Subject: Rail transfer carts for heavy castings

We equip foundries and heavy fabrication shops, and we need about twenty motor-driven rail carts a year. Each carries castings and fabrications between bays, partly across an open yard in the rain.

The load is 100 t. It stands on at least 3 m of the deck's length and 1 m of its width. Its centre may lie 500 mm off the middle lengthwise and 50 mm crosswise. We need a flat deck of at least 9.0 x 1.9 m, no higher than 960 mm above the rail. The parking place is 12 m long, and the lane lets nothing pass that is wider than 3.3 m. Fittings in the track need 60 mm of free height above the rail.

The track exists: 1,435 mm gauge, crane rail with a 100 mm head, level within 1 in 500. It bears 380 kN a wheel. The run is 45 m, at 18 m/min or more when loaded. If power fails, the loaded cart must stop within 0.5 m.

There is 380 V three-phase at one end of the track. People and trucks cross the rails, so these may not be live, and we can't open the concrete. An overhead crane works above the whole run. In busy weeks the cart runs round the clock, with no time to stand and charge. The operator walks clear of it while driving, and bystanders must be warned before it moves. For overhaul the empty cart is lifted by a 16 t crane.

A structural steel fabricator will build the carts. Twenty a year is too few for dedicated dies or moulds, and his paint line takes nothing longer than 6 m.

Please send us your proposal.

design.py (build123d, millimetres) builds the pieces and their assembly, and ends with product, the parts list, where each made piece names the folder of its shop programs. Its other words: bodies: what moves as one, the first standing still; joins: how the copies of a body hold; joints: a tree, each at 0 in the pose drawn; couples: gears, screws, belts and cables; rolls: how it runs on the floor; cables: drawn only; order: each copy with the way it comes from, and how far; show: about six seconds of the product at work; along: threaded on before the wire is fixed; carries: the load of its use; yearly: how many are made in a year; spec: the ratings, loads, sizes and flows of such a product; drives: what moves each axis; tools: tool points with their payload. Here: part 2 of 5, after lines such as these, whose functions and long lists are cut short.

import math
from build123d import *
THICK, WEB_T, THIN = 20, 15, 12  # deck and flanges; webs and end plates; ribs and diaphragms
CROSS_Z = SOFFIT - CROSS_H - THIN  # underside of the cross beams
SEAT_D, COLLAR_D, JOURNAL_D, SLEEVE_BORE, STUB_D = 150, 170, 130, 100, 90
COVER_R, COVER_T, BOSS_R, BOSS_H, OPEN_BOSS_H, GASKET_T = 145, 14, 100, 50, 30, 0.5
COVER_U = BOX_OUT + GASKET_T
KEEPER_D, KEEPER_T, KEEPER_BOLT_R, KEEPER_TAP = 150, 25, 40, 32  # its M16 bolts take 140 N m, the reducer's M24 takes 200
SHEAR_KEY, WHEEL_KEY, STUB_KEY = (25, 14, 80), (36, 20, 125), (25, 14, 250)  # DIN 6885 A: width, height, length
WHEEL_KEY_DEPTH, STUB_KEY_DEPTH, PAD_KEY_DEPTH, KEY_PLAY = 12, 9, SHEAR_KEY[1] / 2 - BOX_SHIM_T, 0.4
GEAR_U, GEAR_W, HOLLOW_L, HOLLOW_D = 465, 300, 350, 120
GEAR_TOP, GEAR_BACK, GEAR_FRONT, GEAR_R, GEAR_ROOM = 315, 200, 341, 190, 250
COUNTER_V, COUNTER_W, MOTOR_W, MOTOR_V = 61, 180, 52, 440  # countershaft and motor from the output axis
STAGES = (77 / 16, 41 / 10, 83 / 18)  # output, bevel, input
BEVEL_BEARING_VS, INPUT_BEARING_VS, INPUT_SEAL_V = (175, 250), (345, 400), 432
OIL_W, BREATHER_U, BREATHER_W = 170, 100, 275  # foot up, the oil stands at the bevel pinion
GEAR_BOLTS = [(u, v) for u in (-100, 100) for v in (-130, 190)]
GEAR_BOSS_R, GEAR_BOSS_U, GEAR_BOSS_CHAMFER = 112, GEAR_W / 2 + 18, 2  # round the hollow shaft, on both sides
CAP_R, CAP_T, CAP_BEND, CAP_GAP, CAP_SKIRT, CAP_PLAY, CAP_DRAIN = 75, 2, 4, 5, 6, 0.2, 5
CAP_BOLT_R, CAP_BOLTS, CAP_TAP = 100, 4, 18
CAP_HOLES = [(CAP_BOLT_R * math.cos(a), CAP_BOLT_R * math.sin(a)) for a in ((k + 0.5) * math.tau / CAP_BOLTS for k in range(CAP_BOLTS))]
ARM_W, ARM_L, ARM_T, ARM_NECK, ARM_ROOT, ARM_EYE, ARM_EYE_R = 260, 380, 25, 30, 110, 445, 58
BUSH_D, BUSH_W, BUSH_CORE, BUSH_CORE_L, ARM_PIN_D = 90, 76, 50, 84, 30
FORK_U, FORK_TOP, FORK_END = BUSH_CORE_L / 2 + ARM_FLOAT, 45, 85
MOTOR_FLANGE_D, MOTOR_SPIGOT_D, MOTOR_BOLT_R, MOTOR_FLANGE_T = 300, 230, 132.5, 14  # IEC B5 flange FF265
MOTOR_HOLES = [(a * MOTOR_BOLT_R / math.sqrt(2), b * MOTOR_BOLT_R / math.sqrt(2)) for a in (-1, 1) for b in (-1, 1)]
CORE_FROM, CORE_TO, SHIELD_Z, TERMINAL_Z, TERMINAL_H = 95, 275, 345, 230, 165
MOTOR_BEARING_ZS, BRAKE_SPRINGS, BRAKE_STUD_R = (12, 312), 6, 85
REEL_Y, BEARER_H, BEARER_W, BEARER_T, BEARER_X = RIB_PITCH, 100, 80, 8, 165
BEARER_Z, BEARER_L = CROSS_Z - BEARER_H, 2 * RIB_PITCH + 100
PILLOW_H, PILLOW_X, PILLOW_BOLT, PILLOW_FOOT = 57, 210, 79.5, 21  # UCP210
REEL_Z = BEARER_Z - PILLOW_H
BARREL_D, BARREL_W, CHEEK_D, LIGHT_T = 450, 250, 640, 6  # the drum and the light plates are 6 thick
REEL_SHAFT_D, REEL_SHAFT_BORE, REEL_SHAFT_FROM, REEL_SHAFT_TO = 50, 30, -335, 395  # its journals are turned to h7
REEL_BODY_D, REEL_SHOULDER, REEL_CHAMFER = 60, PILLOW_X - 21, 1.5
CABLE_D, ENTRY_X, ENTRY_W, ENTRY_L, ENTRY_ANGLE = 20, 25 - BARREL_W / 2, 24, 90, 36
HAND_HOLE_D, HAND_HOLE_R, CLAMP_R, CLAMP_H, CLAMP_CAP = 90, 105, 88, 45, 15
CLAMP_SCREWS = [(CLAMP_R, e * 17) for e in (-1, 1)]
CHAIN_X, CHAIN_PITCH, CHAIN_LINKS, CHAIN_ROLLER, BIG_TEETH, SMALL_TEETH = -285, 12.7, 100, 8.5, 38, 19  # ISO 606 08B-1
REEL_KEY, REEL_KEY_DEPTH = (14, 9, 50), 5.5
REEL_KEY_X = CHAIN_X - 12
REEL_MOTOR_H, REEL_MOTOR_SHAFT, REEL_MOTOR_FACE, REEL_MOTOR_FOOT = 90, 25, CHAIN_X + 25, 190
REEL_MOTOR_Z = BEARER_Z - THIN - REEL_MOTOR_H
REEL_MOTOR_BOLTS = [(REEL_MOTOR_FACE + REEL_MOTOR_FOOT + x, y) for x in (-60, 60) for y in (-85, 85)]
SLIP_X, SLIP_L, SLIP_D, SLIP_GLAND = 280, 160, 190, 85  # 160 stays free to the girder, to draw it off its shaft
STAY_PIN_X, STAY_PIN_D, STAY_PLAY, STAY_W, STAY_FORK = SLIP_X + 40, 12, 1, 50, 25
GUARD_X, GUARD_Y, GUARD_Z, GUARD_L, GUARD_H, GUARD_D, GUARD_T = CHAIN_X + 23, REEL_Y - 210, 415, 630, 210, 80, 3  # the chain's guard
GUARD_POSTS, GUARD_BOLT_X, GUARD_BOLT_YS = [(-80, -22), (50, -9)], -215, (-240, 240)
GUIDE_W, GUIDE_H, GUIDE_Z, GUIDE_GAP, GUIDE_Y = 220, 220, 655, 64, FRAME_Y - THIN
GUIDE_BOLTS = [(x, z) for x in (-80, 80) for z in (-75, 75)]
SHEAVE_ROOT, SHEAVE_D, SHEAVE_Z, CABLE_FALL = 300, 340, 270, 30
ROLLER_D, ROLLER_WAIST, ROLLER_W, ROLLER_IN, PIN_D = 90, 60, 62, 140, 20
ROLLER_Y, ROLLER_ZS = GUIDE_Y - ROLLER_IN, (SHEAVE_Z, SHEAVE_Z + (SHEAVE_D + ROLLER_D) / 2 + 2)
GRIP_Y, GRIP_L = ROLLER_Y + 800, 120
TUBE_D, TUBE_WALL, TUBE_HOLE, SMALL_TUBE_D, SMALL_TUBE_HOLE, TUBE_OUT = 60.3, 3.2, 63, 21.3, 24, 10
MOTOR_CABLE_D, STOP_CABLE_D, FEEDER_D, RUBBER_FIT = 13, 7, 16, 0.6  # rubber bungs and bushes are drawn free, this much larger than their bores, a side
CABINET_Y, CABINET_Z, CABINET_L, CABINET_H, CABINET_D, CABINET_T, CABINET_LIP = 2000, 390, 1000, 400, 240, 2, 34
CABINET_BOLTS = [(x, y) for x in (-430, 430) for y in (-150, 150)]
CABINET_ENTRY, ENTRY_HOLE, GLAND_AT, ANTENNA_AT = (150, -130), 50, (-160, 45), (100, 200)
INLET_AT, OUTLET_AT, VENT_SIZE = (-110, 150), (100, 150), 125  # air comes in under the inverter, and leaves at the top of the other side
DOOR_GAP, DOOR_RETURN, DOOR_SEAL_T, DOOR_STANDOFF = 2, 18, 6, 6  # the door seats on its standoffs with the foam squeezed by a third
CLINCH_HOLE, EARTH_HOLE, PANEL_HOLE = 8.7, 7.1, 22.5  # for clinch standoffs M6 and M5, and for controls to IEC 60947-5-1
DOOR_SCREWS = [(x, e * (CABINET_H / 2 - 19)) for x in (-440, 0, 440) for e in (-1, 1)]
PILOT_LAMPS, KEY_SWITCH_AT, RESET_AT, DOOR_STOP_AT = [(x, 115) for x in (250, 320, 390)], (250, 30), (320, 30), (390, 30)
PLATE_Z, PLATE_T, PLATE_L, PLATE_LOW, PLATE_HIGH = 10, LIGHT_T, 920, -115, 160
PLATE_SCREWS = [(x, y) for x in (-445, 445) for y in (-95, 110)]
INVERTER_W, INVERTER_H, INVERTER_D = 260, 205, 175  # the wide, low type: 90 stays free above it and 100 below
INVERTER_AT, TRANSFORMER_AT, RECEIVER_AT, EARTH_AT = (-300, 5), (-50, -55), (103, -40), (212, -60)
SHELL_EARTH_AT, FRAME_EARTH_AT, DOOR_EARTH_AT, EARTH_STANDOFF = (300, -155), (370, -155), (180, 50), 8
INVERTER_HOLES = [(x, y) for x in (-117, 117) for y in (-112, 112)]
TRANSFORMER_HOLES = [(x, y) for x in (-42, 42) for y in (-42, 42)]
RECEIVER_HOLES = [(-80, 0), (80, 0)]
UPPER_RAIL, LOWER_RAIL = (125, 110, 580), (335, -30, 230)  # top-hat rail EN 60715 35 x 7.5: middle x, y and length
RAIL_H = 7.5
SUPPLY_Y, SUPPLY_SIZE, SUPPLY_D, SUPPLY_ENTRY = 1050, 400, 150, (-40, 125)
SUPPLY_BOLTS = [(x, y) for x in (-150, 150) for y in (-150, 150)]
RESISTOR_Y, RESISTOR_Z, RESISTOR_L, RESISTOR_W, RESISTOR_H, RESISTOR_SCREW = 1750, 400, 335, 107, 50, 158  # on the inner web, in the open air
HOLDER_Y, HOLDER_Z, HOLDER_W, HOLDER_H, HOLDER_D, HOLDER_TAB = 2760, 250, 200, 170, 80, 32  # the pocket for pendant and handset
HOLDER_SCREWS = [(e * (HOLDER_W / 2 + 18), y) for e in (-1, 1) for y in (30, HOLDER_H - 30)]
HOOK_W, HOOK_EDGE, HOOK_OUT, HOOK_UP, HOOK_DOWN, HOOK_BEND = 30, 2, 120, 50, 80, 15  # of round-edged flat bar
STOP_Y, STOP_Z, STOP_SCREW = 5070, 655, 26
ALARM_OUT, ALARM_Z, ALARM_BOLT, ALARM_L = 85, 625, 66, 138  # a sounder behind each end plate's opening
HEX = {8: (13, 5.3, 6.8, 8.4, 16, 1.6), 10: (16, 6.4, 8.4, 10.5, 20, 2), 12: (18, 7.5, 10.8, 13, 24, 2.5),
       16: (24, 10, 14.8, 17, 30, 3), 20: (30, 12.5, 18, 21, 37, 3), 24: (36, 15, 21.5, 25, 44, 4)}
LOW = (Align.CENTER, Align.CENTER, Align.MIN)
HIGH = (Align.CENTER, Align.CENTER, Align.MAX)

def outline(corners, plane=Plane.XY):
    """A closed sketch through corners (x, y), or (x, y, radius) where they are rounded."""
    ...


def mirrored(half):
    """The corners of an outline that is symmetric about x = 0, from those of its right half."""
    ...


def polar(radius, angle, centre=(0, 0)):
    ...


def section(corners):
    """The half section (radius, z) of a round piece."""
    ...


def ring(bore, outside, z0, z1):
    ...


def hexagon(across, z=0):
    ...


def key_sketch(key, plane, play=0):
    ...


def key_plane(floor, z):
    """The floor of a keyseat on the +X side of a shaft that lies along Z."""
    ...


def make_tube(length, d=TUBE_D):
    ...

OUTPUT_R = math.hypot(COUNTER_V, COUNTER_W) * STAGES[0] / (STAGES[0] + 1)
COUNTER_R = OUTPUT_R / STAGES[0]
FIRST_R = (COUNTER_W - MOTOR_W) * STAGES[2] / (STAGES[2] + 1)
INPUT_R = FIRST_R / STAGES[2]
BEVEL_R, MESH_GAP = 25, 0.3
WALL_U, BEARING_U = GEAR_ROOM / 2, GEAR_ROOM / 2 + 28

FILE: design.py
def make_reducer_housing():
    half, boss, top = GEAR_W / 2, GEAR_BOSS_U, GEAR_TOP
    counter, bevel, motor = Plane.YZ.shift_origin((0, COUNTER_V, COUNTER_W)), Plane((0, 0, COUNTER_W), z_dir=(0, 1, 0)), Plane((0, 0, MOTOR_W), x_dir=(1, 0, 0), z_dir=(0, 1, 0))
    with BuildPart() as housing:
        extrude(outline([(-GEAR_BACK, top, 10), (-GEAR_BACK, -GEAR_R, 130), (150, -GEAR_R, 130), (GEAR_FRONT, -70, 40), (GEAR_FRONT, top, 10)], Plane.YZ), half, both=True)
        for e in (-1, 1):  # the sides are sunk between a rim and the bearing bosses
            extrude(outline([(30 - GEAR_BACK, top - 55, 15), (30 - GEAR_BACK, 30 - GEAR_R, 100), (140, 30 - GEAR_R, 100), (GEAR_FRONT - 30, -52, 20), (GEAR_FRONT - 30, top - 55, 15)],
                            Plane.YZ.offset(e * (half - 6))), 6, both=True, mode=Mode.SUBTRACT)
        with Locations(Plane.YZ):
            Cylinder(GEAR_BOSS_R, 2 * boss)
        chamfer(housing.edges().group_by(Axis.X)[0] + housing.edges().group_by(Axis.X)[-1], GEAR_BOSS_CHAMFER)
        with Locations(counter):
            Cylinder(70, 2 * boss - 12)
        with Locations(motor.offset(GEAR_FRONT)):
            Cylinder(100, MOTOR_V - GEAR_FRONT, align=LOW)
        with Locations(motor.offset(MOTOR_V)):
            Cylinder(MOTOR_FLANGE_D / 2, 20, align=HIGH)
            Cylinder(MOTOR_SPIGOT_D / 2, 5, align=HIGH, mode=Mode.SUBTRACT)
            with Locations(MOTOR_HOLES):
                Hole(12 / 2, 20)
        with Locations((0, -GEAR_BACK, 130)):  # inspection cover and oil level plug
            Box(200, 12, 220)
        with Locations(Plane((0, -GEAR_BACK - 6, OIL_W), z_dir=(0, -1, 0))):
            Cylinder(16, 10, align=LOW)
        with Locations((0, 0, -GEAR_R)):  # drain plug
            Cylinder(16, 10, align=HIGH)
        with Locations(Plane((BREATHER_U, GEAR_FRONT, BREATHER_W), z_dir=(0, 1, 0))):  # breather; its valve is left out
            Cylinder(12, 20, align=LOW)
            Cylinder(4 / 2, 40, mode=Mode.SUBTRACT)
        extrude(outline([(14 - GEAR_BACK, top - 55), (14 - GEAR_BACK, 14 - GEAR_R, 116), (146, 14 - GEAR_R, 116), (GEAR_FRONT - 14, -62, 26), (GEAR_FRONT - 14, top - 22),
                         (240, top - 22), (240, top - 55), (140, top - 55), (140, top - 22), (-60, top - 22), (-60, top - 55)], Plane.YZ), WALL_U, both=True, mode=Mode.SUBTRACT)
        with Locations((0, BEVEL_BEARING_VS[0] - 3, COUNTER_W - 58)):  # carrier of the bevel pinion's bearings
            Box(GEAR_ROOM, 101, top - 20 - COUNTER_W + 58, align=(Align.CENTER, Align.MIN, Align.MIN))
        with Locations(bevel.offset(BEVEL_BEARING_VS[0] - 3)):
            Cylinder(85 / 2, 101, align=LOW, mode=Mode.SUBTRACT)
        with Locations(Plane.YZ):
            Cylinder(180 / 2, 2 * BEARING_U, mode=Mode.SUBTRACT)
            Hole(150 / 2)
        with Locations(counter):
            Cylinder(110 / 2, 2 * BEARING_U, mode=Mode.SUBTRACT)
        with Locations(motor.offset(GEAR_FRONT - 15)):
            Cylinder(95 / 2, MOTOR_V - GEAR_FRONT + 15, align=LOW, mode=Mode.SUBTRACT)
        with Locations([(u, v, top) for u, v in GEAR_BOLTS]):
            Hole(20 / 2, 42)
        with Locations([Plane((e * boss, v, w), z_dir=(e, 0, 0)) for e in (-1, 1) for v, w in CAP_HOLES]):
            Hole(8 / 2, CAP_TAP)
    return housing.part


CAP_H = HOLLOW_L / 2 + KEEPER_T + HEX[24][1] + CAP_GAP - GEAR_BOSS_U


def make_keeper_guard():
    """The reducer's shaft end cap. Its flange lies on the boss at z = 0, with X up; a hole at the bottom lets water out, and shows a leaking seal."""
    rim, t = GEAR_BOSS_R + CAP_PLAY, CAP_T
    with BuildPart() as guard:
        revolve(section([(0, CAP_H), (CAP_R, CAP_H, CAP_BEND), (CAP_R, 0, CAP_BEND + t), (rim, 0, t), (rim, -CAP_SKIRT), (rim + t, -CAP_SKIRT),
                         (rim + t, t, 2 * t), (CAP_R + t, t, CAP_BEND), (CAP_R + t, CAP_H + t, CAP_BEND + t), (0, CAP_H + t)]))
        with Locations(CAP_HOLES):
            Hole(9 / 2)
        with Locations(Plane((-CAP_R - t, 0, CAP_H / 2), z_dir=(-1, 0, 0))):
            Hole(CAP_DRAIN / 2, 2 * t)
    return guard.part


SLEEVE_GUARD_D, SLEEVE_GUARD_GAP = 168.3, 4  # a fixed tube round the turning drive sleeve, up to the open cover
SLEEVE_GUARD_L = GEAR_U - GEAR_BOSS_U - LIGHT_T - COVER_U - OPEN_BOSS_H - SLEEVE_GUARD_GAP


def make_sleeve_guard_ring():
    """It lies on the reducer's inner boss at z = 0, and carries the tube."""
    with BuildPart() as plate:
        Cylinder(GEAR_BOSS_R - GEAR_BOSS_CHAMFER, LIGHT_T, align=LOW)
        Hole(SLEEVE_GUARD_D / 2 - TUBE_WALL)
        with Locations(CAP_HOLES):
            Hole(9 / 2)
    return plate.part


def make_sleeve_guard_tube():
    return make_tube(SLEEVE_GUARD_L, SLEEVE_GUARD_D)


def make_reducer_output():  # hollow shaft and wheel, along Z
    half, r, big = HOLLOW_L / 2, HOLLOW_D / 2, OUTPUT_R - MESH_GAP
    with BuildPart() as shaft:
        revolve(section([(STUB_D / 2, 1 - half), (STUB_D / 2 + 1, -half), (r, -half), (r, -WALL_U), (r + 8, -WALL_U), (r + 8, -100), (r + 25, -100), (r + 25, -78), (big - 25, -78), (big - 25, -100), (big, -100),
                         (big, -30), (big - 25, -30), (big - 25, -52), (r + 25, -52), (r + 25, -30), (r + 8, -30), (r + 8, WALL_U), (r, WALL_U), (r, half), (STUB_D / 2 + 1, half), (STUB_D / 2, half - 1)]))
        Box(STUB_D / 2 - STUB_KEY_DEPTH + STUB_KEY[1] + KEY_PLAY, STUB_KEY[0], HOLLOW_L, align=(Align.MIN, Align.CENTER, Align.CENTER), mode=Mode.SUBTRACT)
    return shaft.part


def make_reducer_countershaft():  # output pinion and bevel wheel, along Z
    r, big = COUNTER_R - MESH_GAP, BEVEL_R * STAGES[1]
    with BuildPart() as shaft:
        revolve(section([(0, 1 - BEARING_U), (25, 1 - BEARING_U), (25, -WALL_U), (29, -WALL_U), (29, -105), (r, -105), (r, -25), (29, -25), (29, 24), (big * 0.66, 24), (big * 0.66, BEVEL_R * 0.66 + MESH_GAP),
                         (big, BEVEL_R + MESH_GAP), (big - 4, 45), (45, 45), (45, 75), (29, 75), (29, WALL_U), (25, WALL_U), (25, BEARING_U - 1), (0, BEARING_U - 1)]))
    return shaft.part


def make_reducer_bevel_shaft():  # bevel pinion and first wheel, along Z
    heel, big = COUNTER_V + BEVEL_R * STAGES[1], FIRST_R - MESH_GAP
    with BuildPart() as shaft:
        revolve(section([(0, heel - 34), (BEVEL_R - 34 / STAGES[1] - MESH_GAP, heel - 34), (BEVEL_R - MESH_GAP, heel), (BEVEL_R - MESH_GAP, heel + 5), (27, heel + 5), (27, BEVEL_BEARING_VS[0]), (22.5, BEVEL_BEARING_VS[0]),
                         (22.5, BEVEL_BEARING_VS[1] + 20), (27, BEVEL_BEARING_VS[1] + 20), (27, 285), (big, 285), (big, 320), (0, 320)]))
    return shaft.part


MOTOR_SHAFT_D, MOTOR_SHAFT_L = 38, 80


def make_reducer_input():  # first pinion, bored and keyed for the motor, along Z
    r, first, second = INPUT_R - MESH_GAP, *INPUT_BEARING_VS
    with BuildPart() as shaft:
        revolve(section([(0, 282), (r, 282), (r, 330), (30, 335), (30, first + 18), (34, first + 18), (34, second), (30, second), (30, MOTOR_V - 6),
                         (MOTOR_SHAFT_D / 2, MOTOR_V - 6), (MOTOR_SHAFT_D / 2, MOTOR_V - MOTOR_SHAFT_L - 3), (0, MOTOR_V - MOTOR_SHAFT_L - 3)]))
        with Locations((0, 0, MOTOR_V)):
            Box(22.4, 10, MOTOR_SHAFT_L, align=(Align.MIN, Align.CENTER, Align.MAX), mode=Mode.SUBTRACT)
    return shaft.part


def make_torque_arm():
    eye = Plane.YZ.shift_origin((0, 0, ARM_EYE))
    with BuildPart() as arm:
        with BuildSketch(Plane.XY.offset(GEAR_TOP)):
            with Locations((0, (GEAR_BOLTS[0][1] + GEAR_BOLTS[1][1]) / 2)):
                RectangleRounded(ARM_W, ARM_L, 20)
            with Locations(GEAR_BOLTS):
                Circle(22 / 2, mode=Mode.SUBTRACT)
        extrude(amount=ARM_T)
        extrude(outline(mirrored([(ARM_ROOT, GEAR_TOP + ARM_T), (ARM_EYE_R - 10, ARM_EYE + 20)]), Plane.YZ), ARM_NECK / 2, both=True)
        with Locations(eye):
            Cylinder(ARM_EYE_R, BUSH_W)
            Hole(BUSH_D / 2)
    return arm.part


def make_torque_bush():
    with BuildPart() as bush:
        revolve(ring(BUSH_CORE, BUSH_D, -BUSH_W / 2, BUSH_W / 2))
    return bush.part


def make_bush_core():
    with BuildPart() as core:
        revolve(ring(ARM_PIN_D + 0.2, BUSH_CORE, -BUSH_CORE_L / 2, BUSH_CORE_L / 2))
    return core.part


def make_unit_bearing(bore, outside, width):  # a bearing inside a bought unit, drawn as one ring
    r, big = bore / 2 + 0.03, outside / 2
    a, b = r + (big - r) * 0.3, r + (big - r) * 0.7
    with BuildPart() as bearing:
        revolve(section([(r, 0), (a, 0), (a, width / 5), (b, width / 5), (b, 0), (big, 0), (big, width), (b, width), (b, width * 0.8), (a, width * 0.8), (a, width), (r, width)]))
    return bearing.part


# ---- Brake motor: Z runs from the flange to the fan, X up ----
def make_motor_frame():
    front, rear = MOTOR_BEARING_ZS
    with BuildPart() as frame:
        revolve(section([(22, -4), (MOTOR_SPIGOT_D / 2, -4), (MOTOR_SPIGOT_D / 2, 0), (MOTOR_FLANGE_D / 2, 0), (MOTOR_FLANGE_D / 2, MOTOR_FLANGE_T), (108, MOTOR_FLANGE_T), (108, 45), (114, 50), (114, SHIELD_Z), (22, SHIELD_Z),
                         (22, rear + 23), (45, rear + 23), (45, rear), (54, rear), (54, rear + 20), (105, rear + 20), (105, 55), (98, 45), (98, front), (54, front), (54, front + 23), (45, front + 23), (45, front), (22, front)]))
        with BuildSketch(Plane.XY.offset(70)):
            with Locations([Rot(0, 0, a + b) * Pos(123, 0) for a in (90, 180, 270) for b in (-30, -20, -10, 0, 10, 20, 30)]):
                Rectangle(22, 4)
        extrude(amount=225)
        with Locations((TERMINAL_H - 12, 0, TERMINAL_Z - 70)):
            Box(86, 130, 140)
        with Locations((TERMINAL_H + 32, 0, TERMINAL_Z - 70)):
            Box(8, 138, 148)
        with Locations((TERMINAL_H, 0, TERMINAL_Z)):  # cable gland
            Cylinder(16, 28, align=LOW)
        with Locations(MOTOR_HOLES):
            Hole(14.5 / 2, MOTOR_FLANGE_T)
    return frame.part


def make_motor_stator():  # core and end windings
    a, b = CORE_FROM, CORE_TO
    with BuildPart() as stator:
        revolve(section([(74, a), (78, a), (78, a - 35, 8), (99, a - 35, 8), (99, a), (105, a), (105, b), (99, b), (99, b + 33, 8), (78, b + 33, 8), (78, b), (74, b)]))
    return stator.part


def make_motor_rotor():  # shaft, key and cage
    front, rear, r = *MOTOR_BEARING_ZS, MOTOR_SHAFT_D / 2
    with BuildPart() as rotor:
        revolve(section([(0, -MOTOR_SHAFT_L), (r - 1, -MOTOR_SHAFT_L), (r, 1 - MOTOR_SHAFT_L), (r, 0), (20, 0), (20, front + 23), (25, front + 23), (25, CORE_FROM), (52, CORE_FROM), (52, CORE_FROM - 15), (71, CORE_FROM - 15), (71, CORE_FROM),
                         (73.6, CORE_FROM), (73.6, CORE_TO), (71, CORE_TO), (71, CORE_TO + 15), (52, CORE_TO + 15), (52, CORE_TO), (25, CORE_TO), (25, rear), (20, rear), (20, SHIELD_Z + 2), (17.5, SHIELD_Z + 2), (17.5, 470), (0, 470)]))
        with Locations((0, 0, -10)):
            Box(22, 10, 63, align=(Align.MIN, Align.CENTER, Align.MAX))
    return rotor.part


def brake_teeth(play):
    with BuildSketch() as teeth:
        Circle(28 + play)
        with PolarLocations(29, 12):
            Rectangle(6 + 2 * play, 6 + 2 * play)
    return teeth.sketch


def make_brake_hub():
    with BuildPart() as hub:
        extrude(brake_teeth(0), 20)
        Hole(17.5)
    return hub.part


def make_brake_disc():  # drawn released
    with BuildPart() as disc:
        Cylinder(74, 12, align=LOW)
        extrude(brake_teeth(0.1), 12, mode=Mode.SUBTRACT)
    return disc.part


def make_brake_plate():
    with BuildPart() as plate:
        Cylinder(95, 11, align=LOW)
        Hole(38)
        with PolarLocations(BRAKE_STUD_R, 3):
            Hole(6.1)
    return plate.part


def make_brake_magnet():  # the coil body on its three studs, from the end shield up
    with BuildPart() as magnet:
        revolve(section([(30, 23.5), (42, 23.5), (42, 56), (66, 56), (66, 23.5), (95, 23.5), (95, 70), (30, 70)]))
        with PolarLocations(BRAKE_STUD_R, 3):
            Cylinder(6, 76, align=LOW)
        with Locations((0, 0, 23.5)), PolarLocations(80, BRAKE_SPRINGS, 30):
            Cylinder(7, 30, align=LOW, mode=Mode.SUBTRACT)
    return magnet.part


def make_brake_coil():
    with BuildPart() as coil:
        revolve(ring(84, 132, 0, 30))
    return coil.part


def make_brake_spring():  # its coil is drawn as a tube
    with BuildPart() as spring:
        revolve(ring(8, 13, 0, 30.3))
    return spring.part


def make_motor_fan():
    with BuildPart() as fan:
        revolve(section([(17.5, 0), (85, 0), (85, 4), (27, 12), (27, 40), (17.5, 40)]))
        with PolarLocations(76, 9):
            Box(82, 3, 42, align=LOW)
    return fan.part


def make_motor_cowl():
    with BuildPart() as cowl:
        revolve(section([(135, 0), (137, 0), (137, 195, 30), (0, 195), (0, 193), (135, 193, 28)]))
        with PolarLocations(125, 4):
            Box(22, 16, 20, align=LOW)
        Cylinder(114, 20, align=LOW, mode=Mode.SUBTRACT)
        with BuildSketch(Plane.XY.offset(190)):
            with PolarLocations(68, 18):
                SlotOverall(66, 8)
        extrude(amount=6, mode=Mode.SUBTRACT)
    return cowl.part


# ---- Cable reel: round pieces lie along Z, which points to the right, with X up ----
def make_drum_barrel():
    with BuildPart() as barrel:
        revolve(ring(BARREL_D - 2 * LIGHT_T, BARREL_D, -BARREL_W / 2, BARREL_W / 2))
        revolve(ring(BARREL_D / 2, 2 * BARREL_D, ENTRY_X - ENTRY_W / 2, ENTRY_X + ENTRY_W / 2), revolution_arc=ENTRY_ANGLE, mode=Mode.SUBTRACT)  # the cable's slot
    return barrel.part


def make_drum_cheek():
    with BuildPart() as cheek:
        Cylinder(CHEEK_D / 2, LIGHT_T)
        Hole(REEL_BODY_D / 2 + 0.2)
        with PolarLocations(HAND_HOLE_R, 4, 45):  # hand holes for threading the cable
            Hole(HAND_HOLE_D / 2)
        with Locations(CLAMP_SCREWS):
            Hole(7 / 2)
    return cheek.part


def make_cable_clamp():  # it holds the cable's inner end to a cheek; saddle and tapped cap as one
    with BuildPart() as clamp:
        with Locations((CLAMP_R, 0)):
            Box(30, 50, CLAMP_H, align=LOW)
        with Locations(Plane((CLAMP_R, 0, ENTRY_X + BARREL_W / 2), z_dir=(1, 0, 0))):
            Hole(CABLE_D / 2)
        with Locations(CLAMP_SCREWS):
            Hole(6 / 2)
            Cylinder(7 / 2, CLAMP_H - CLAMP_CAP, align=LOW, mode=Mode.SUBTRACT)
    return clamp.part


ENTRY_SLOT = (ENTRY_W, 0, ENTRY_L)
ENTRY_SLOT_X = ENTRY_X + 28


def journal_corners(end):
    """One turned end of the reel's shaft, from its face to the tube's skin."""
    way, r, c = math.copysign(1, end), REEL_SHAFT_D / 2, REEL_CHAMFER
    return [(r - c, end), (r, end - way * c), (r, way * REEL_SHOULDER, 1), (REEL_BODY_D / 2 - 1, way * REEL_SHOULDER), (REEL_BODY_D / 2, way * (REEL_SHOULDER - 1))]


def make_reel_shaft():
    bore = REEL_SHAFT_BORE / 2
    with BuildPart() as shaft:
        revolve(section([(bore, REEL_SHAFT_FROM), *journal_corners(REEL_SHAFT_FROM), *journal_corners(REEL_SHAFT_TO)[::-1], (bore, REEL_SHAFT_TO)]))
        extrude(key_sketch(ENTRY_SLOT, key_plane(0, ENTRY_SLOT_X)), REEL_BODY_D, mode=Mode.SUBTRACT)
        extrude(key_sketch(REEL_KEY, key_plane(REEL_SHAFT_D / 2 - REEL_KEY_DEPTH, REEL_KEY_X), KEY_PLAY), 10, mode=Mode.SUBTRACT)
    return shaft.part


def make_shaft_plug():
    r = REEL_SHAFT_BORE / 2 + RUBBER_FIT
    with BuildPart() as plug:
        revolve(section([(0, 3), (r + 5, 3, 2), (r + 5, 0), (r, 0), (r, -10), (r - 1.5, -12), (0, -12)]))
    return plug.part


def make_reel_bearer():
    """A channel along Z: its web lies on y = 0, its flanges point to +Y, and X is down."""
    h, w, t = BEARER_H / 2, BEARER_W, BEARER_T
    with BuildPart() as bearer:
        extrude(outline(mirrored([(h, 0), (h, w), (h - t, w), (h - t, t)])), BEARER_L / 2, both=True)
        for (y, z), d in BEARER_HOLES:
            with Locations(Plane((h, y, z), z_dir=(1, 0, 0))):
                Hole(d / 2, t)
        with Locations([Plane((-h, y, z), z_dir=(-1, 0, 0)) for y, z in BEARER_TAPS]):
            Hole(8 / 2, t)
    return bearer.part


BEARER_HOLES = [((PILLOW_X - BEARER_X, e * PILLOW_BOLT), 17.5) for e in (-1, 1)]
BEARER_TAPS = [(-GUARD_BOLT_X - BEARER_X, GUARD_Y + y - REEL_Y) for y in GUARD_BOLT_YS]


def make_reel_motor_plate():
    with BuildPart() as plate:
        with BuildSketch():
            Rectangle(2 * (BEARER_X + BEARER_W - 15), 230)
            with Locations(REEL_MOTOR_BOLTS):  # slots to tension the chain
                SlotOverall(28, 12, rotation=90, mode=Mode.SUBTRACT)
        extrude(amount=THIN / 2, both=True)
    return plate.part


def make_slip_ring_stay():
    """Its origin lies on the slip ring's pin. The fork opens toward +X, the way the slip ring comes off."""
    root, half, slot = BEARER_X + 20 - STAY_PIN_X, STAY_W / 2, STAY_PIN_D / 2 + STAY_PLAY
    side = [(root, half), (STAY_FORK + 8, half, 4), (STAY_FORK + 8, slot + 5), (STAY_FORK, slot), (-STAY_FORK, slot, 4)]
    with BuildPart() as stay:
        extrude(outline(side + [(x, -y, *r) for x, y, *r in reversed(side)]), LIGHT_T / 2, both=True)
    return stay.part


COLLAR_R, SET_SCREW_L, PILLOW_SCREW_Z = 34, 10, 26


def make_pillow_block():
    with BuildPart() as block:
        Cylinder(56, 36)
        extrude(outline([(0, -50), (PILLOW_H - 5, -62), (PILLOW_H - 5, 62), (0, 50)]), 15, both=True)
        with Locations((PILLOW_H, 0)):
            Box(PILLOW_FOOT, 206, 60, align=(Align.MAX, Align.CENTER, Align.CENTER))
        Sphere(40, mode=Mode.SUBTRACT)
        with Locations([Plane((PILLOW_H, e * PILLOW_BOLT, 0), z_dir=(1, 0, 0)) for e in (-1, 1)]):
            Hole(10, PILLOW_FOOT)
        Hole(COLLAR_R + 1)
    return block.part


def make_pillow_insert():
    with BuildPart() as insert:
        Sphere(39.96)
        Box(100, 100, 30, mode=Mode.INTERSECT)
        revolve(ring(REEL_SHAFT_D, 2 * COLLAR_R, -19, 33))
        Hole(REEL_SHAFT_D / 2 + 0.01)
        with Locations(Plane((0, COLLAR_R, PILLOW_SCREW_Z), z_dir=(0, 1, 0))):
            Hole(8 / 2, 12)
    return insert.part


def pitch_radius(teeth):
    return CHAIN_PITCH / 2 / math.sin(math.pi / teeth)


BIG_R, SMALL_R = pitch_radius(BIG_TEETH), pitch_radius(SMALL_TEETH)
CHAIN_SPAN = 450  # settles at the centre distance that takes up the chain's links
for _ in range(6):
    CHAIN_LEAN = math.asin((BIG_R - SMALL_R) / CHAIN_SPAN)
    BIG_WRAP, SMALL_WRAP = BIG_TEETH * (0.5 + CHAIN_LEAN / math.pi), SMALL_TEETH * (0.5 - CHAIN_LEAN / math.pi)
    STRAND = (CHAIN_LINKS - BIG_WRAP - SMALL_WRAP) / 2
    CHAIN_SPAN = STRAND * CHAIN_PITCH / math.cos(CHAIN_LEAN)
CHAIN_TILT = math.asin((REEL_Z - REEL_MOTOR_Z) / CHAIN_SPAN)
REEL_MOTOR_Y = REEL_Y - CHAIN_SPAN * math.cos(CHAIN_TILT)
SPROCKET_SCREW_Z = -16


def chain_roller(k):
    """Where roller k lies, with the big sprocket at the origin and the small one toward -X."""
    start, small = -math.pi / 2 - CHAIN_LEAN, (-CHAIN_SPAN, 0)
    if k <= BIG_WRAP:
        return polar(BIG_R, start + k * math.tau / BIG_TEETH)
    if (k := k - BIG_WRAP) <= STRAND:
        return polar(k * CHAIN_PITCH, math.pi + CHAIN_LEAN, polar(BIG_R, -start))
    if (k := k - STRAND) <= SMALL_WRAP:
        return polar(SMALL_R, -start + k * math.tau / SMALL_TEETH, small)
    return polar((k - SMALL_WRAP) * CHAIN_PITCH, -CHAIN_LEAN, polar(SMALL_R, start, small))


def make_reel_chain():  # its side plates are drawn as two bands
    with BuildPart() as chain:
        with BuildSketch(Plane.XY.offset(3.9), Plane.XY.offset(-5.4)):
            for grow, mode in ((5.9, Mode.ADD), (-5.9, Mode.SUBTRACT)):
                big, small, a = BIG_R + grow, SMALL_R + grow, math.pi / 2 + CHAIN_LEAN
                with BuildLine():
                    ThreePointArc(polar(big, -a), (big, 0), polar(big, a))
                    Line(polar(big, a), polar(small, a, (-CHAIN_SPAN, 0)))
                    ThreePointArc(polar(small, a, (-CHAIN_SPAN, 0)), (-CHAIN_SPAN - small, 0), polar(small, -a, (-CHAIN_SPAN, 0)))
                    Line(polar(small, -a, (-CHAIN_SPAN, 0)), polar(big, -a))
                make_face(mode=mode)
        extrude(amount=1.5)
        with Locations([chain_roller(k) for k in range(CHAIN_LINKS)]):
            Cylinder(CHAIN_ROLLER / 2, 9)
    return chain.part


def make_sprocket(teeth, phase, bore, hub, key_w, key_top):
    """A stock sprocket with keyway and set screw; phase is the angle of its first gap."""
    radius, gap = pitch_radius(teeth), CHAIN_ROLLER / 2 + 0.03
    with BuildPart() as sprocket:
        with BuildSketch():
            Circle(radius + 4)
            with PolarLocations(radius, teeth, math.degrees(phase)):
                Circle(gap, mode=Mode.SUBTRACT)
                Polygon((-1.5, -gap + 0.3), (5, -gap - 2), (5, gap + 2), (-1.5, gap - 0.3), align=None, mode=Mode.SUBTRACT)
        extrude(amount=3.6, both=True)
        Cylinder(hub, 30, align=HIGH)
        Hole(bore / 2 + 0.01)
        Box(key_top + KEY_PLAY, key_w, 80, align=(Align.MIN, Align.CENTER, Align.CENTER), mode=Mode.SUBTRACT)
        with Locations(Plane((0, hub, SPROCKET_SCREW_Z), z_dir=(0, 1, 0))):
            Hole(8 / 2, hub - bore / 2 + 3)
    return sprocket.part


BIG_HUB, SMALL_HUB = 40, 27
CHAIN_TURN = CHAIN_TILT - math.pi / 2  # from a sprocket's X, which is up, to the line of centres


def make_reel_sprocket():
    return make_sprocket(BIG_TEETH, CHAIN_TURN - math.pi / 2 - CHAIN_LEAN, REEL_SHAFT_D, BIG_HUB, REEL_KEY[0], REEL_SHAFT_D / 2 - REEL_KEY_DEPTH + REEL_KEY[1])


def make_motor_sprocket():
    phase = CHAIN_TURN + math.pi / 2 + CHAIN_LEAN - (BIG_WRAP + STRAND) * math.tau / SMALL_TEETH
    return make_sprocket(SMALL_TEETH, phase % math.tau, REEL_MOTOR_SHAFT, SMALL_HUB, 8, 15.5)


REEL_MOTOR_BOX = (88, 325)  # its terminal box: beside the axis, and along it


def make_reel_motor():
    """Gear case, magnetic coupling and motor in line, foot up; the shaft leaves at z = 0 toward -Z."""
    with BuildPart() as case:
        revolve(section([(15, 0), (45, 0), (45, 12), (66, 20, 6), (66, 150), (80, 150), (80, 235), (62, 235), (62, 370), (70, 370), (70, 440, 18), (0, 440), (0, 60), (15, 60)]))
        with BuildSketch(Plane.XY.offset(245)):
            with PolarLocations(65, 20):
                Rectangle(12, 3)
        extrude(amount=118)
        with Locations((REEL_MOTOR_H, 0, REEL_MOTOR_FOOT)):
            Box(12, 200, 160, align=(Align.MAX, Align.CENTER, Align.CENTER))
            Box(35, 70, 150, align=(Align.MAX, Align.CENTER, Align.CENTER))
        with Locations((0, -REEL_MOTOR_BOX[0], REEL_MOTOR_BOX[1])):
            Box(80, 56, 80)
        with Locations([Plane((REEL_MOTOR_H, -y, x - REEL_MOTOR_FACE), z_dir=(1, 0, 0)) for x, y in REEL_MOTOR_BOLTS]):
            Hole(11 / 2, 12)
    return case.part


def make_reel_motor_shaft():
    r = REEL_MOTOR_SHAFT / 2
    with BuildPart() as shaft:
        revolve(section([(0, -60), (r - 1, -60), (r, -59), (r, -3), (14.96, -3), (14.96, 59.9), (0, 59.9)]))
        with Locations((0, 0, -14)):
            Box(15.5, 8, 42, align=(Align.MIN, Align.CENTER, Align.MAX))
    return shaft.part


SLIP_RINGS, SLIP_SCREW_Z = (38, 62, 86, 110), -14

def make_slip_ring_rotor():
    end, r = REEL_SHAFT_TO - SLIP_X, REEL_SHAFT_D / 2 + 0.02
    rings = [c for z in SLIP_RINGS for c in ((42, z - 8), (52, z - 8), (52, z + 8), (42, z + 8))]
    with BuildPart() as rotor:
        revolve(section([(r, -24), (COLLAR_R + 2, -24), (COLLAR_R + 2, 14), (42, 14), *rings, (42, SLIP_L - 14), (20, SLIP_L - 14), (20, SLIP_L - 6), (0, SLIP_L - 6), (0, end + 12), (15, end + 12), (15, end), (r, end)]))
        with Locations(Plane((0, COLLAR_R + 2, SLIP_SCREW_Z), z_dir=(0, 1, 0))):
            Hole(8 / 2, 14)
    return rotor.part


def make_slip_ring_housing():
    r = SLIP_D / 2
    with BuildPart() as housing:
        revolve(section([(COLLAR_R + 2.04, 0), (r, 0, 5), (r, SLIP_L, 10), (0, SLIP_L), (0, SLIP_L - 5.9), (20.04, SLIP_L - 5.9), (20.04, SLIP_L - 12), (r - 4, SLIP_L - 12), (r - 4, 13.9), (COLLAR_R + 2.04, 13.9)]))
        with Locations([(0, 52.05, z) for z in SLIP_RINGS]):  # brushes in their holders
            Box(14, r - 54, 12, align=(Align.CENTER, Align.MIN, Align.CENTER))
        with Locations(Plane((0, 2 - r, SLIP_GLAND), z_dir=(0, -1, 0))):  # cable gland
            Cylinder(17, 32, align=LOW)
        with Locations(Plane((r - 2, 0, STAY_PIN_X - SLIP_X), z_dir=(1, 0, 0))):  # the torque pin on its boss
            Cylinder(STAY_PIN_D, 22, align=LOW)
            Cylinder(STAY_PIN_D / 2, CROSS_Z + LIGHT_T + 17 - REEL_Z - r, align=LOW)
    return housing.part


GUARD_RISE = CROSS_Z - GUARD_Z  # from the guard's middle to the bearer's top


def make_guard_back():
    """X runs toward the cart's front, Y up, Z out to the left; its flange lies on the bearer."""
    t, low, reach = GUARD_T, -GUARD_H / 2 - 5, GUARD_X - GUARD_BOLT_X - 15
    with BuildPart() as back:
        extrude(outline([(low, 0), (low, t), (GUARD_RISE + t, t, 2 * t), (GUARD_RISE + t, reach), (GUARD_RISE, reach), (GUARD_RISE, 0, t)], Plane.YZ), GUARD_L / 2 + 5, both=True)
        with BuildSketch():
            with Locations((GUARD_Y - REEL_Y, REEL_Z - GUARD_Z)):
                Circle(REEL_SHAFT_D / 2 + 5)
            with Locations((GUARD_Y - REEL_MOTOR_Y, REEL_MOTOR_Z - GUARD_Z)):
                SlotOverall(52, 36)
            with Locations(GUARD_POSTS):
                Circle(7 / 2)
        extrude(amount=t, mode=Mode.SUBTRACT)
        with Locations([Plane((y, GUARD_RISE + t, GUARD_X - GUARD_BOLT_X), z_dir=(0, 1, 0)) for y in GUARD_BOLT_YS]):
            Hole(10 / 2, t)
    return back.part


def make_chain_guard():
    with BuildPart() as guard:
        add(make_pan(GUARD_L, GUARD_H, GUARD_D))
        with Locations(GUARD_POSTS):
            Hole(7 / 2)
    return guard.part


def make_guard_post():
    with BuildPart() as post:
        extrude(hexagon(10), GUARD_D)
        with Locations((0, 0, 0), (0, 0, GUARD_D)):
            Cylinder(6 / 2, 2 * 14, mode=Mode.SUBTRACT)
    return post.part


def make_guide_plate():
    with BuildPart() as plate:
        with BuildSketch():
            RectangleRounded(GUIDE_W, GUIDE_H, 15)
            with Locations(GUIDE_BOLTS):
                Circle(13.5 / 2, mode=Mode.SUBTRACT)
        extrude(amount=THIN / 2, both=True)
    return plate.part


def make_guide_cheek():
    """X runs inward from the guide plate, Y is the height."""
    top, foot, low, wide = GUIDE_Z + GUIDE_H / 2 - 15, GUIDE_Z - GUIDE_H / 2 + 15, SHEAVE_Z - 45, ROLLER_IN + 50
    with BuildPart() as cheek:
        extrude(outline([(0, top), (0, foot), (ROLLER_IN - 45, low, 30), (wide, low, 30), (wide, ROLLER_ZS[1] + 40, 40), (35, top)]), THIN / 2, both=True)
        with Locations([(ROLLER_IN, z) for z in ROLLER_ZS]):
            Hole(PIN_D / 2 + 0.25)
    return cheek.part


def make_guide_sheave():
    half, bore, root, rim = ROLLER_W / 2, PIN_D / 2 + 0.15, SHEAVE_ROOT / 2, SHEAVE_D / 2
    side = [(bore, half), (30, half), (34, 7, 6), (root - 20, 7, 6), (root - 8, half - 5), (rim, half - 5), (rim, 19), (root + 11, 11.5)]
    with BuildPart() as sheave:
        revolve(section(side + [(r, -z, *f) for r, z, *f in reversed(side)]))
        Torus(root + 11.5, 11.5, mode=Mode.SUBTRACT)
    return sheave.part


def roller_corners():
    half, bore = ROLLER_W / 2, PIN_D / 2 + 0.15
    return [(bore, -half), (ROLLER_D / 2, -half), (ROLLER_D / 2, 4 - half), (ROLLER_WAIST / 2 - 2, 0, 14), (ROLLER_D / 2, half - 4), (ROLLER_D / 2, half), (bore, half)]


def make_guide_roller():
    with BuildPart() as roller:
        revolve(section(roller_corners()))
    return roller.part


PIN_GRIP, ARM_PIN_GRIP = GUIDE_GAP + 2 * THIN, 2 * (FORK_U + WEB_T)
PIN_L, ARM_PIN_L, PIN_PLAY = 95, 130, 0.4
PIN_SHIM_T, PIN_SHIMS = 2, {20: 28, 30: 42}  # DIN 988: outside; the thickness under a circlip is chosen to suit the welded and painted fork
CIRCLIPS = {20: (19, 25, 1.2), 30: (28.6, 37, 1.5)}  # DIN 471: groove, outside, thickness


def make_clevis_pin(d, grip, length):  # a headed pin with a groove for a circlip
    r, groove, (root, _, t) = d / 2, grip + PIN_SHIM_T + PIN_PLAY, CIRCLIPS[d]
    with BuildPart() as pin:
        revolve(section([(0, -d / 4), (0.75 * d, -d / 4), (0.75 * d, 0), (r, 0), (r, groove), (root / 2, groove), (root / 2, groove + t + 0.1), (r, groove + t + 0.1),
                         (r, length - 1), (r - 1, length), (0, length)]))
    return pin.part


def make_pin_shim(d):
    with BuildPart() as shim:
        revolve(ring(d + 0.1, PIN_SHIMS[d], 0, PIN_SHIM_T))
    return shim.part


def make_circlip(d):
    root, outside, t = CIRCLIPS[d]
    with BuildPart() as clip:
        revolve(ring(root, outside, 0, t))
        Box(d, 3, 4, align=(Align.MIN, Align.CENTER, Align.CENTER), mode=Mode.SUBTRACT)
    return clip.part


PLUG_R = 55


def make_feed_plug():  # IEC 60309, 63 A, 3P + E: the smallest whose terminals take the cable's 10 mm2
    with BuildPart() as plug:
        revolve(section([(0, 0), (24, 0), (24, 35), (36, 55), (42, 165), (PLUG_R, 165), (PLUG_R, 195), (69.5 / 2, 195), (69.5 / 2, 262), (31, 262), (31, 198), (0, 198)]))
        with Locations((0, 0, 198)), PolarLocations(36.5 / 2, 4):
            Cylinder(8 / 2, 56, align=LOW)
    return plug.part


def make_cable_grip():  # a wire stocking, whose eye hooks on the floor's anchor and takes the reel's pull off the plug
    r = CABLE_D / 2
    with BuildPart() as grip:
        revolve(section([(r, 0), (r + 1, 0), (r + 2, GRIP_L - 40), (r + 5, GRIP_L - 40), (r + 5, GRIP_L), (r, GRIP_L)]))
        with Locations(Plane((r + 24, 0, GRIP_L - 26), z_dir=(0, 1, 0))):
            Torus(20, 3)
    return grip.part


# ---- Cabinet: X runs along the cart, Y up, Z out from the girder ----
BEND_R = CABINET_T


def make_cabinet_shell():
    h, d, t, lip = CABINET_H / 2, CABINET_D, CABINET_T, CABINET_H / 2 - CABINET_LIP
    half = [(h, 0, BEND_R + t), (h, d, BEND_R + t), (lip, d), (lip, d - t), (h - t, d - t, BEND_R), (h - t, t, BEND_R)]
    with BuildPart() as shell:
        extrude(outline(mirrored(half), Plane.YZ), CABINET_L / 2, both=True)
        with Locations(CABINET_BOLTS):
            Hole(11 / 2, t)
        with Locations(PLATE_SCREWS):
            Hole(CLINCH_HOLE / 2, t)
        with Locations(CABINET_ENTRY):
            Hole(ENTRY_HOLE / 2, t)
        with Locations(FRAME_EARTH_AT):
            Hole(5.5 / 2, t)
        with Locations(SHELL_EARTH_AT):
            Hole(EARTH_HOLE / 2, t)
        with Locations([(x, y, d) for x, y in DOOR_SCREWS]):
            Hole(CLINCH_HOLE / 2, t)
        with Locations(Plane((ANTENNA_AT[0], h, ANTENNA_AT[1]), z_dir=(0, 1, 0))):
            Hole(PANEL_HOLE / 2, t)
    return shell.part


SIDE_LIP_H = CABINET_H - 2 * CABINET_LIP - 1


def side_corners():
    """A side wall's flat part, (height, depth), with reliefs beside its lip."""
    h, top, lip = CABINET_H / 2 - CABINET_T, CABINET_D - CABINET_T, SIDE_LIP_H / 2
    return [(h - 3, CABINET_T), (h, CABINET_T + 3), (h, top - 3), (h - 3, top), (lip + 3, top), (lip + 3, top - 5), (lip, top - 5)]


def make_cabinet_side(inlet=False):
    """It stands on x = 0, with its lip toward +X."""
    d, t = CABINET_D, CABINET_T
    way, vent = (1, INLET_AT) if inlet else (-1, OUTLET_AT)
    with BuildPart() as side:
        extrude(outline(mirrored(side_corners()), Plane.YZ), t)
        extrude(outline([(0, d - 8), (t, d - 8), (t, d - t, BEND_R), (CABINET_LIP, d - t), (CABINET_LIP, d), (0, d, BEND_R + t)], Plane.XZ), SIDE_LIP_H / 2, both=True)
        with BuildSketch(Plane.YZ):
            with Locations((way * vent[0], vent[1])):
                Rectangle(VENT_SIZE, VENT_SIZE)
            with Locations((way * GLAND_AT[0], GLAND_AT[1])):
                Circle(25.5 / 2)
        extrude(amount=t, mode=Mode.SUBTRACT)
    return side.part


def make_cabinet_inlet_side():
    return make_cabinet_side(True)


DOOR_L, DOOR_H = CABINET_L + 2 * DOOR_GAP, CABINET_H + 2 * DOOR_GAP  # inside the returns
DOOR_HOLES = [*PILOT_LAMPS, KEY_SWITCH_AT, RESET_AT, DOOR_STOP_AT]
PAN_NOTCH = BEND_R + 1


def make_pan(length, height, depth):
    """A sheet on z = 0 with four returns toward -Z; length and height lie inside them."""
    t, low = CABINET_T, CABINET_T - depth
    with BuildPart() as pan:
        for inside, along, plane in ((length / 2, height / 2, Plane.XZ), (height / 2, length / 2, Plane.YZ)):
            extrude(outline(mirrored([(inside + t, t, BEND_R + t), (inside + t, low), (inside, low), (inside, 0, BEND_R)]), plane), along - PAN_NOTCH, both=True)
    return pan.part


def make_cabinet_door():
    with BuildPart() as door:
        add(make_pan(DOOR_L, DOOR_H, DOOR_RETURN))
        with Locations(DOOR_SCREWS):
            Hole(7 / 2)
        with Locations(DOOR_HOLES):
            Hole(PANEL_HOLE / 2)
        with Locations(DOOR_EARTH_AT):
            Hole(EARTH_HOLE / 2)
    return door.part


def make_door_seal():  # drawn at its free thickness, into the lips that squeeze it
    with BuildPart() as seal:
        with BuildSketch():
            Rectangle(CABINET_L - 8, CABINET_H - 8)
            Rectangle(CABINET_L - 2 * CABINET_LIP, CABINET_H - 2 * CABINET_LIP, mode=Mode.SUBTRACT)
            with Locations(DOOR_SCREWS):
                Circle(10 / 2, mode=Mode.SUBTRACT)
        extrude(amount=DOOR_SEAL_T)
    return seal.part


def moved(points, to):
    return [(to[0] + x, to[1] + y) for x, y in points]


def rail_holes(rail):
    return [(e * (rail[2] / 2 - 10), 0) for e in (-1, 1)]


GEAR_SCREWS, TRANSFORMER_SCREWS = moved(INVERTER_HOLES, INVERTER_AT) + moved(RECEIVER_HOLES, RECEIVER_AT), moved(TRANSFORMER_HOLES, TRANSFORMER_AT)
RAIL_SCREWS = [p for rail in (UPPER_RAIL, LOWER_RAIL) for p in moved(rail_holes(rail), rail)]


def make_mounting_plate():
    with BuildPart() as plate:
        with BuildSketch():
            add(outline(mirrored([(PLATE_L / 2, PLATE_LOW, 5), (PLATE_L / 2, PLATE_HIGH)])))
            with Locations([(e * PLATE_L / 2, PLATE_HIGH) for e in (-1, 1)]):  # room for a socket on the cabinet's bolts
                RectangleRounded(100, 60, 10, mode=Mode.SUBTRACT)
            with Locations(CABINET_ENTRY):
                RectangleRounded(80, 80, 15, mode=Mode.SUBTRACT)
        extrude(amount=PLATE_T)
        with Locations(PLATE_SCREWS):
            Hole(7 / 2)
        with Locations([*GEAR_SCREWS, *TRANSFORMER_SCREWS, *RAIL_SCREWS, EARTH_AT]):
            Hole(5 / 2)
    return plate.part


def make_hat_rail(rail):
    with BuildPart() as hat:
        extrude(outline(mirrored([(13.5, 0), (13.5, RAIL_H - 1), (17.5, RAIL_H - 1), (17.5, RAIL_H), (12.5, RAIL_H), (12.5, 1)]), Plane.YZ), rail[2] / 2, both=True)
        with Locations(rail_holes(rail)):
            Hole(5.5 / 2)
    return hat.part


def make_rail_device(wide, high, deep, poles, nose=12):
    """Switchgear that clips on a top-hat rail, whose top lies at z = 0; a screw terminal for each pole, above and below."""
    h = high / 2
    with BuildPart() as device:
        extrude(outline(mirrored([(17.55, 0), (17.55, -1.05), (16.9, -1.05), (18, -4), (h, -4), (h, deep - nose), (h - 18, deep - nose), (h - 18, deep)]), Plane.YZ), wide / 2, both=True)
        with Locations((0, 0, deep - nose)), GridLocations(wide / poles, high - 18, poles, 2):
            Hole(3, 6)
    return device.part


def make_inverter():
    with BuildPart() as inverter:
        Box(INVERTER_W, INVERTER_H + 35, 3, align=LOW)
        Box(INVERTER_W, INVERTER_H, INVERTER_D, align=LOW)
        with Locations((0, 0, 6)), GridLocations(4.2, 0, 59, 1):  # air ways of the heat sink
            Box(3, INVERTER_H, 51, align=LOW, mode=Mode.SUBTRACT)
        with Locations((0, 40, INVERTER_D)):  # keypad
            Box(70, 90, 3, align=LOW)
        with Locations(INVERTER_HOLES):
            Hole(6 / 2, 3)
    return inverter.part


def make_braking_resistor():
    h = RESISTOR_W / 2
    with BuildPart() as resistor:
        Box(RESISTOR_L, 60, 3, align=LOW)
        extrude(outline(mirrored([(h, 0), (h, RESISTOR_H, 4)]), Plane.YZ), RESISTOR_SCREW - 12, both=True)
        with Locations((0, 0, RESISTOR_H)), GridLocations(0, 10, 1, 9):  # ribs
            Box(RESISTOR_L, 5, 6, align=HIGH, mode=Mode.SUBTRACT)
        with Locations((-RESISTOR_SCREW, 0), (RESISTOR_SCREW, 0)):
            Hole(7 / 2, 3)
    return resistor.part


def make_transformer():
    with BuildPart() as transformer:
        Box(104, 100, 3, align=LOW)
        Box(110, 50, 95, align=LOW)
        with Locations((0, 0, 15)):
            Box(64, 96, 66, align=LOW)
        with Locations(TRANSFORMER_HOLES):
            Hole(6 / 2, 3)
    return transformer.part


def make_radio_receiver():
    with BuildPart() as receiver:
        Box(144, 85, 75, align=LOW)
        fillet(receiver.edges().filter_by(Axis.Z), 8)
        Box(176, 40, 3, align=LOW)
        with Locations(RECEIVER_HOLES):
            Hole(6 / 2, 3)
    return receiver.part


LUG_T, LUG_L, LUG_R = 1, 20, 2.8


def make_earth_lug():
    with BuildPart() as lug:
        Cylinder(5, LUG_T, align=LOW)
        Box(5, LUG_L, LUG_T, align=(Align.CENTER, Align.MIN, Align.MIN))
        with Locations(Plane((0, LUG_L, LUG_R), z_dir=(0, 1, 0))):
            Cylinder(LUG_R, 9, align=HIGH)
        Hole(5.3 / 2)
    return lug.part


def make_lock_washer():
    with BuildPart() as washer:
        revolve(ring(5.3, 10, 0, LUG_T))
        with PolarLocations(5, 12):
            Box(2.4, 0.7, LUG_T, align=LOW, mode=Mode.SUBTRACT)
    return washer.part


def make_cabinet_fan():
    """Frame, finger guard, hub and blades of an axial fan, which fills the inlet's duct."""
    with BuildPart() as fan:
        Box(VENT_SIZE - 5.4, VENT_SIZE - 5.4, 25, align=LOW)
        Hole(57)
        Cylinder(22, 25, align=LOW)
        with PolarLocations(40, 4, 45):
            Box(40, 4, 3, align=LOW)
        for d in (58, 76, 94):
            revolve(ring(d, d + 5, 0, 3))
        with Locations([Rot(0, 0, k * 360 / 7) * Pos(37, 0, 14) * Rot(35, 0, 0) for k in range(7)]):
            Box(34, 24, 1.5)
    return fan.part


def make_vent(deep):  # its filter mat is left out
    """A louvred filter that snaps into a square hole in sheet, whose outside is z = 0."""
    size = VENT_SIZE - 0.4
    with BuildPart() as vent:
        Box(VENT_SIZE + 24, VENT_SIZE + 24, 10, align=LOW)
        Box(size, size, deep, align=HIGH)
        extrude(outline(mirrored([(size / 2 + 0.8, -CABINET_T - 0.1), (size / 2 - 1, -CABINET_T - 8)]), Plane.XZ), 15, both=True)
        Box(size - 5, size - 5, deep, align=HIGH, mode=Mode.SUBTRACT)
        with GridLocations(0, 13.5, 1, 9):
            Box(size - 8, 10.5, 10, align=LOW, mode=Mode.SUBTRACT)
    return vent.part


def make_panel_part(head, behind=45):
    """A part for a 22.5 hole in a panel (IEC 60947-5-1), whose face is z = 0; head is its section in front."""
    with BuildPart() as part:
        revolve(section([(0, -behind), (9.5, -behind), (9.5, -14), (11, -14), (11, 0), *head]))
    return part.part


MUSHROOM = [(15, 0), (15, 8), (9, 8), (9, 18), (20, 18), (20, 28, 7), (0, 30)]


def make_pilot_lamp():
    return make_panel_part([(15, 0), (15, 4), (12, 4), (12, 14, 6), (0, 14)])


CONTACTS_W, CONTACTS_H, CONTACTS_FROM, CONTACTS_TO, CONTACTS_CATCH = 30, 56, -45, -18, -22  # behind the key switch


def make_key_switch():
    with BuildPart() as switch:
        add(make_panel_part([(15, 0), (15, 8), (10, 10), (10, 20), (0, 20)]))
        revolve(ring(17.8, 20, CONTACTS_CATCH - 0.1, CONTACTS_CATCH + 2.1), mode=Mode.SUBTRACT)
    return switch.part


def make_key_contacts():  # six contact blocks on their clip-on carrier, drawn as one
    r = 9.55
    with BuildPart() as contacts:
        with Locations((0, 0, CONTACTS_FROM)):
            Box(CONTACTS_W, CONTACTS_H, CONTACTS_TO - CONTACTS_FROM, align=LOW)
        revolve(section([(0, CONTACTS_FROM), (r, CONTACTS_FROM), (r, CONTACTS_CATCH), (r - 0.55, CONTACTS_CATCH), (r, CONTACTS_CATCH + 2), (r, CONTACTS_TO), (0, CONTACTS_TO)]), mode=Mode.SUBTRACT)
        with Locations((0, 0, CONTACTS_FROM)), GridLocations(CONTACTS_W / 3, CONTACTS_H - 12, 3, 2):
            Cylinder(3, 6, align=LOW, mode=Mode.SUBTRACT)
    return contacts.part


def make_reset_button():
    return make_panel_part([(15, 0), (15, 12), (12, 12), (12, 10), (0, 10)])


def make_stop_button():
    return make_panel_part(MUSHROOM)


def make_antenna():
    return make_panel_part([(15, 0), (15, 14), (7, 24), (4.5, 170, 3), (0, 170)], 22)


def make_lock_nut(thread, across, high=5):
    with BuildPart() as nut:
        extrude(hexagon(across), high)
        Hole(thread / 2)
    return nut.part


def make_cable_gland():
    with BuildPart() as gland:
        revolve(section([(0, -10), (12.5, -10), (12.5, 0), (15, 0), (15, 30, 6), (0, 30)]))
        extrude(hexagon(33), 6)
        Hole(FEEDER_D / 2 + 0.1)
    return gland.part


def make_supply_box():
    half = SUPPLY_SIZE / 2
    with BuildPart() as box:
        Box(SUPPLY_SIZE, SUPPLY_SIZE, SUPPLY_D, align=LOW)
        fillet(box.edges().filter_by(Axis.Z), 5)
        with Locations((0, 0, 2)):
            Box(SUPPLY_SIZE - 4, SUPPLY_SIZE - 4, SUPPLY_D - 4, align=LOW, mode=Mode.SUBTRACT)
            Box(SUPPLY_SIZE - 50, SUPPLY_SIZE - 50, SUPPLY_D, align=LOW, mode=Mode.SUBTRACT)
        with Locations(Plane((half, *GLAND_AT), z_dir=(1, 0, 0))):
            Cylinder(15, 30, align=LOW)
            Cylinder(FEEDER_D / 2 + 0.1, 62, mode=Mode.SUBTRACT)
        with Locations(SUPPLY_BOLTS):
            Hole(11 / 2, 2)
        with Locations(SUPPLY_ENTRY):
            Hole(ENTRY_HOLE / 2, 2)
        with Locations([(x, y, SUPPLY_D) for x, y in SUPPLY_DOOR_SCREWS]):
            Hole(6 / 2, 2)
    return box.part


SUPPLY_DOOR_SCREWS = [(x, y) for x in (-186, 186) for y in (-150, 150)]
BREAKER_AT, BREAKER_H = (SUPPLY_ENTRY[0], -10), 130


def make_supply_door():
    with BuildPart() as door:
        Box(SUPPLY_SIZE - 4, SUPPLY_SIZE - 4, 4, align=LOW)
        fillet(door.edges().filter_by(Axis.Z), 5)
        with Locations((*BREAKER_AT, 4)):  # the isolator's rotary handle
            Box(66, 66, 8, align=LOW)
            Box(16, 70, 32, align=LOW)
        with Locations(SUPPLY_DOOR_SCREWS):
            Hole(7 / 2)
    return door.part


def make_supply_breaker():
    with BuildPart() as breaker:
        Box(100, BREAKER_H, 90, align=LOW)
        Box(70, 60, 110, align=LOW)
        Box(8, 8, SUPPLY_D - 2, align=LOW)
        with Locations((0, 0, 90)), GridLocations(25, BREAKER_H - 24, 4, 2):
            Hole(5, 8)
    return breaker.part


def make_stop_station():
    with BuildPart() as station:
        Box(76, 76, 62, align=LOW)
        fillet(station.edges().filter_by(Axis.Z), 6)
        Cylinder(13, 24, align=LOW, mode=Mode.SUBTRACT)
        with Locations([(e * STOP_SCREW, e * STOP_SCREW, 62) for e in (-1, 1)]):
            CounterBoreHole(6.6 / 2, 14 / 2, 56)
    return station.part


def make_station_button():
    with BuildPart() as button:
        revolve(section([(0, 0), *MUSHROOM]))
    return button.part


def make_pendant_holder():
    """A pocket with two tabs; its floor lies under y = 0, and leaves a gap at the girder for rain."""
    t, w, d, tab = CABINET_T, HOLDER_W / 2, HOLDER_D, HOLDER_W / 2 + HOLDER_TAB
    hat = [(w - t, d - t, BEND_R), (w - t, 0, BEND_R + t), (tab, 0), (tab, t), (w, t, BEND_R), (w, d, BEND_R + t)]
    with BuildPart() as holder:
        extrude(outline(mirrored(hat), Plane.XZ.offset(-HOLDER_H)), HOLDER_H - PAN_NOTCH, dir=(0, -1, 0))
        extrude(outline([(PAN_NOTCH, d), (-t, d, BEND_R + t), (-t, PAN_NOTCH), (0, PAN_NOTCH), (0, d - t, BEND_R), (PAN_NOTCH, d - t)], Plane.YZ), w - t - PAN_NOTCH, both=True)
        with Locations(HOLDER_SCREWS):
            Hole(7 / 2)
    return holder.part


def make_lead_hook():
    """Its back lies on z = 0, and its arm on y = 0."""
    with BuildPart() as hook:
        with BuildLine(Plane.YZ):
            FilletPolyline((-HOOK_DOWN, LIGHT_T / 2), (0, LIGHT_T / 2), (0, HOOK_OUT), (HOOK_UP, HOOK_OUT), radius=HOOK_BEND)
        with BuildSketch(Plane.XZ.offset(HOOK_DOWN)):
            RectangleRounded(HOOK_W, LIGHT_T, HOOK_EDGE, align=(Align.CENTER, Align.MIN))
        sweep()
    return hook.part


PENDANT_AT, PENDANT_H, HANDSET_AT = (-48, 0, 36), 260, (45, 0, 36)


def make_controller(wide, high, deep, buttons):
    """A hand control that stands on y = 0, with rows of two buttons."""
    with BuildPart() as case:
        Box(wide, high, deep, align=(Align.CENTER, Align.MIN, Align.CENTER))
        fillet(case.edges().filter_by(Axis.Y), 10)
        with Locations((0, 20 + 18 * buttons, deep / 2)), GridLocations(wide / 2.5, 36, 2, buttons):
            Cylinder(10, 5, align=LOW)
    return case.part


def make_pendant():
    return make_controller(76, PENDANT_H, 56, 3)


def make_radio_handset():
    return make_controller(68, 200, 46, 4)


def make_alarm_body(sounder=False):  # it hangs from z = 0
    with BuildPart() as body:
        revolve(section([(0, 0), (50, 0), (50, 13 - ALARM_L), (55, 13 - ALARM_L), (55, -ALARM_L), (0, -ALARM_L)]))
        with BuildSketch():
            SlotOverall(2 * ALARM_BOLT + 28, 40, rotation=90)
        extrude(amount=-8)
        if sounder:
            with Locations([Plane((0, -50, z), z_dir=(0, -1, 0)) for z in range(-100, -30, 12)]):
                Box(4, 40, 10, mode=Mode.SUBTRACT)
        with Locations((0, -ALARM_BOLT), (0, ALARM_BOLT)):
            Hole(9 / 2, 8)
    return body.part


def make_alarm_lens():
    with BuildPart() as lens:
        revolve(section([(44, 0), (44, -85, 30), (0, -85), (0, -82), (41, -82, 27), (41, 0)]))
    return lens.part


def make_alarm_cage():
    with BuildPart() as cage:
        for r, z in ((52, 0), (52, -32), (52, -64), (25, -96)):
            revolve(ring(2 * r - 4, 2 * r + 4, z - 4, z))
        for k in range(6):
            extrude(outline([(50.5, -2), (53.5, -2), (53.5, -98.5, 24), (25, -98.5), (25, -95.5), (50.5, -95.5, 21)], Plane.XZ.rotated((0, 0, 60 * k))), 1.5, both=True)
    return cage.part


SWITCH_D, SWITCH_TOP = 42, 125
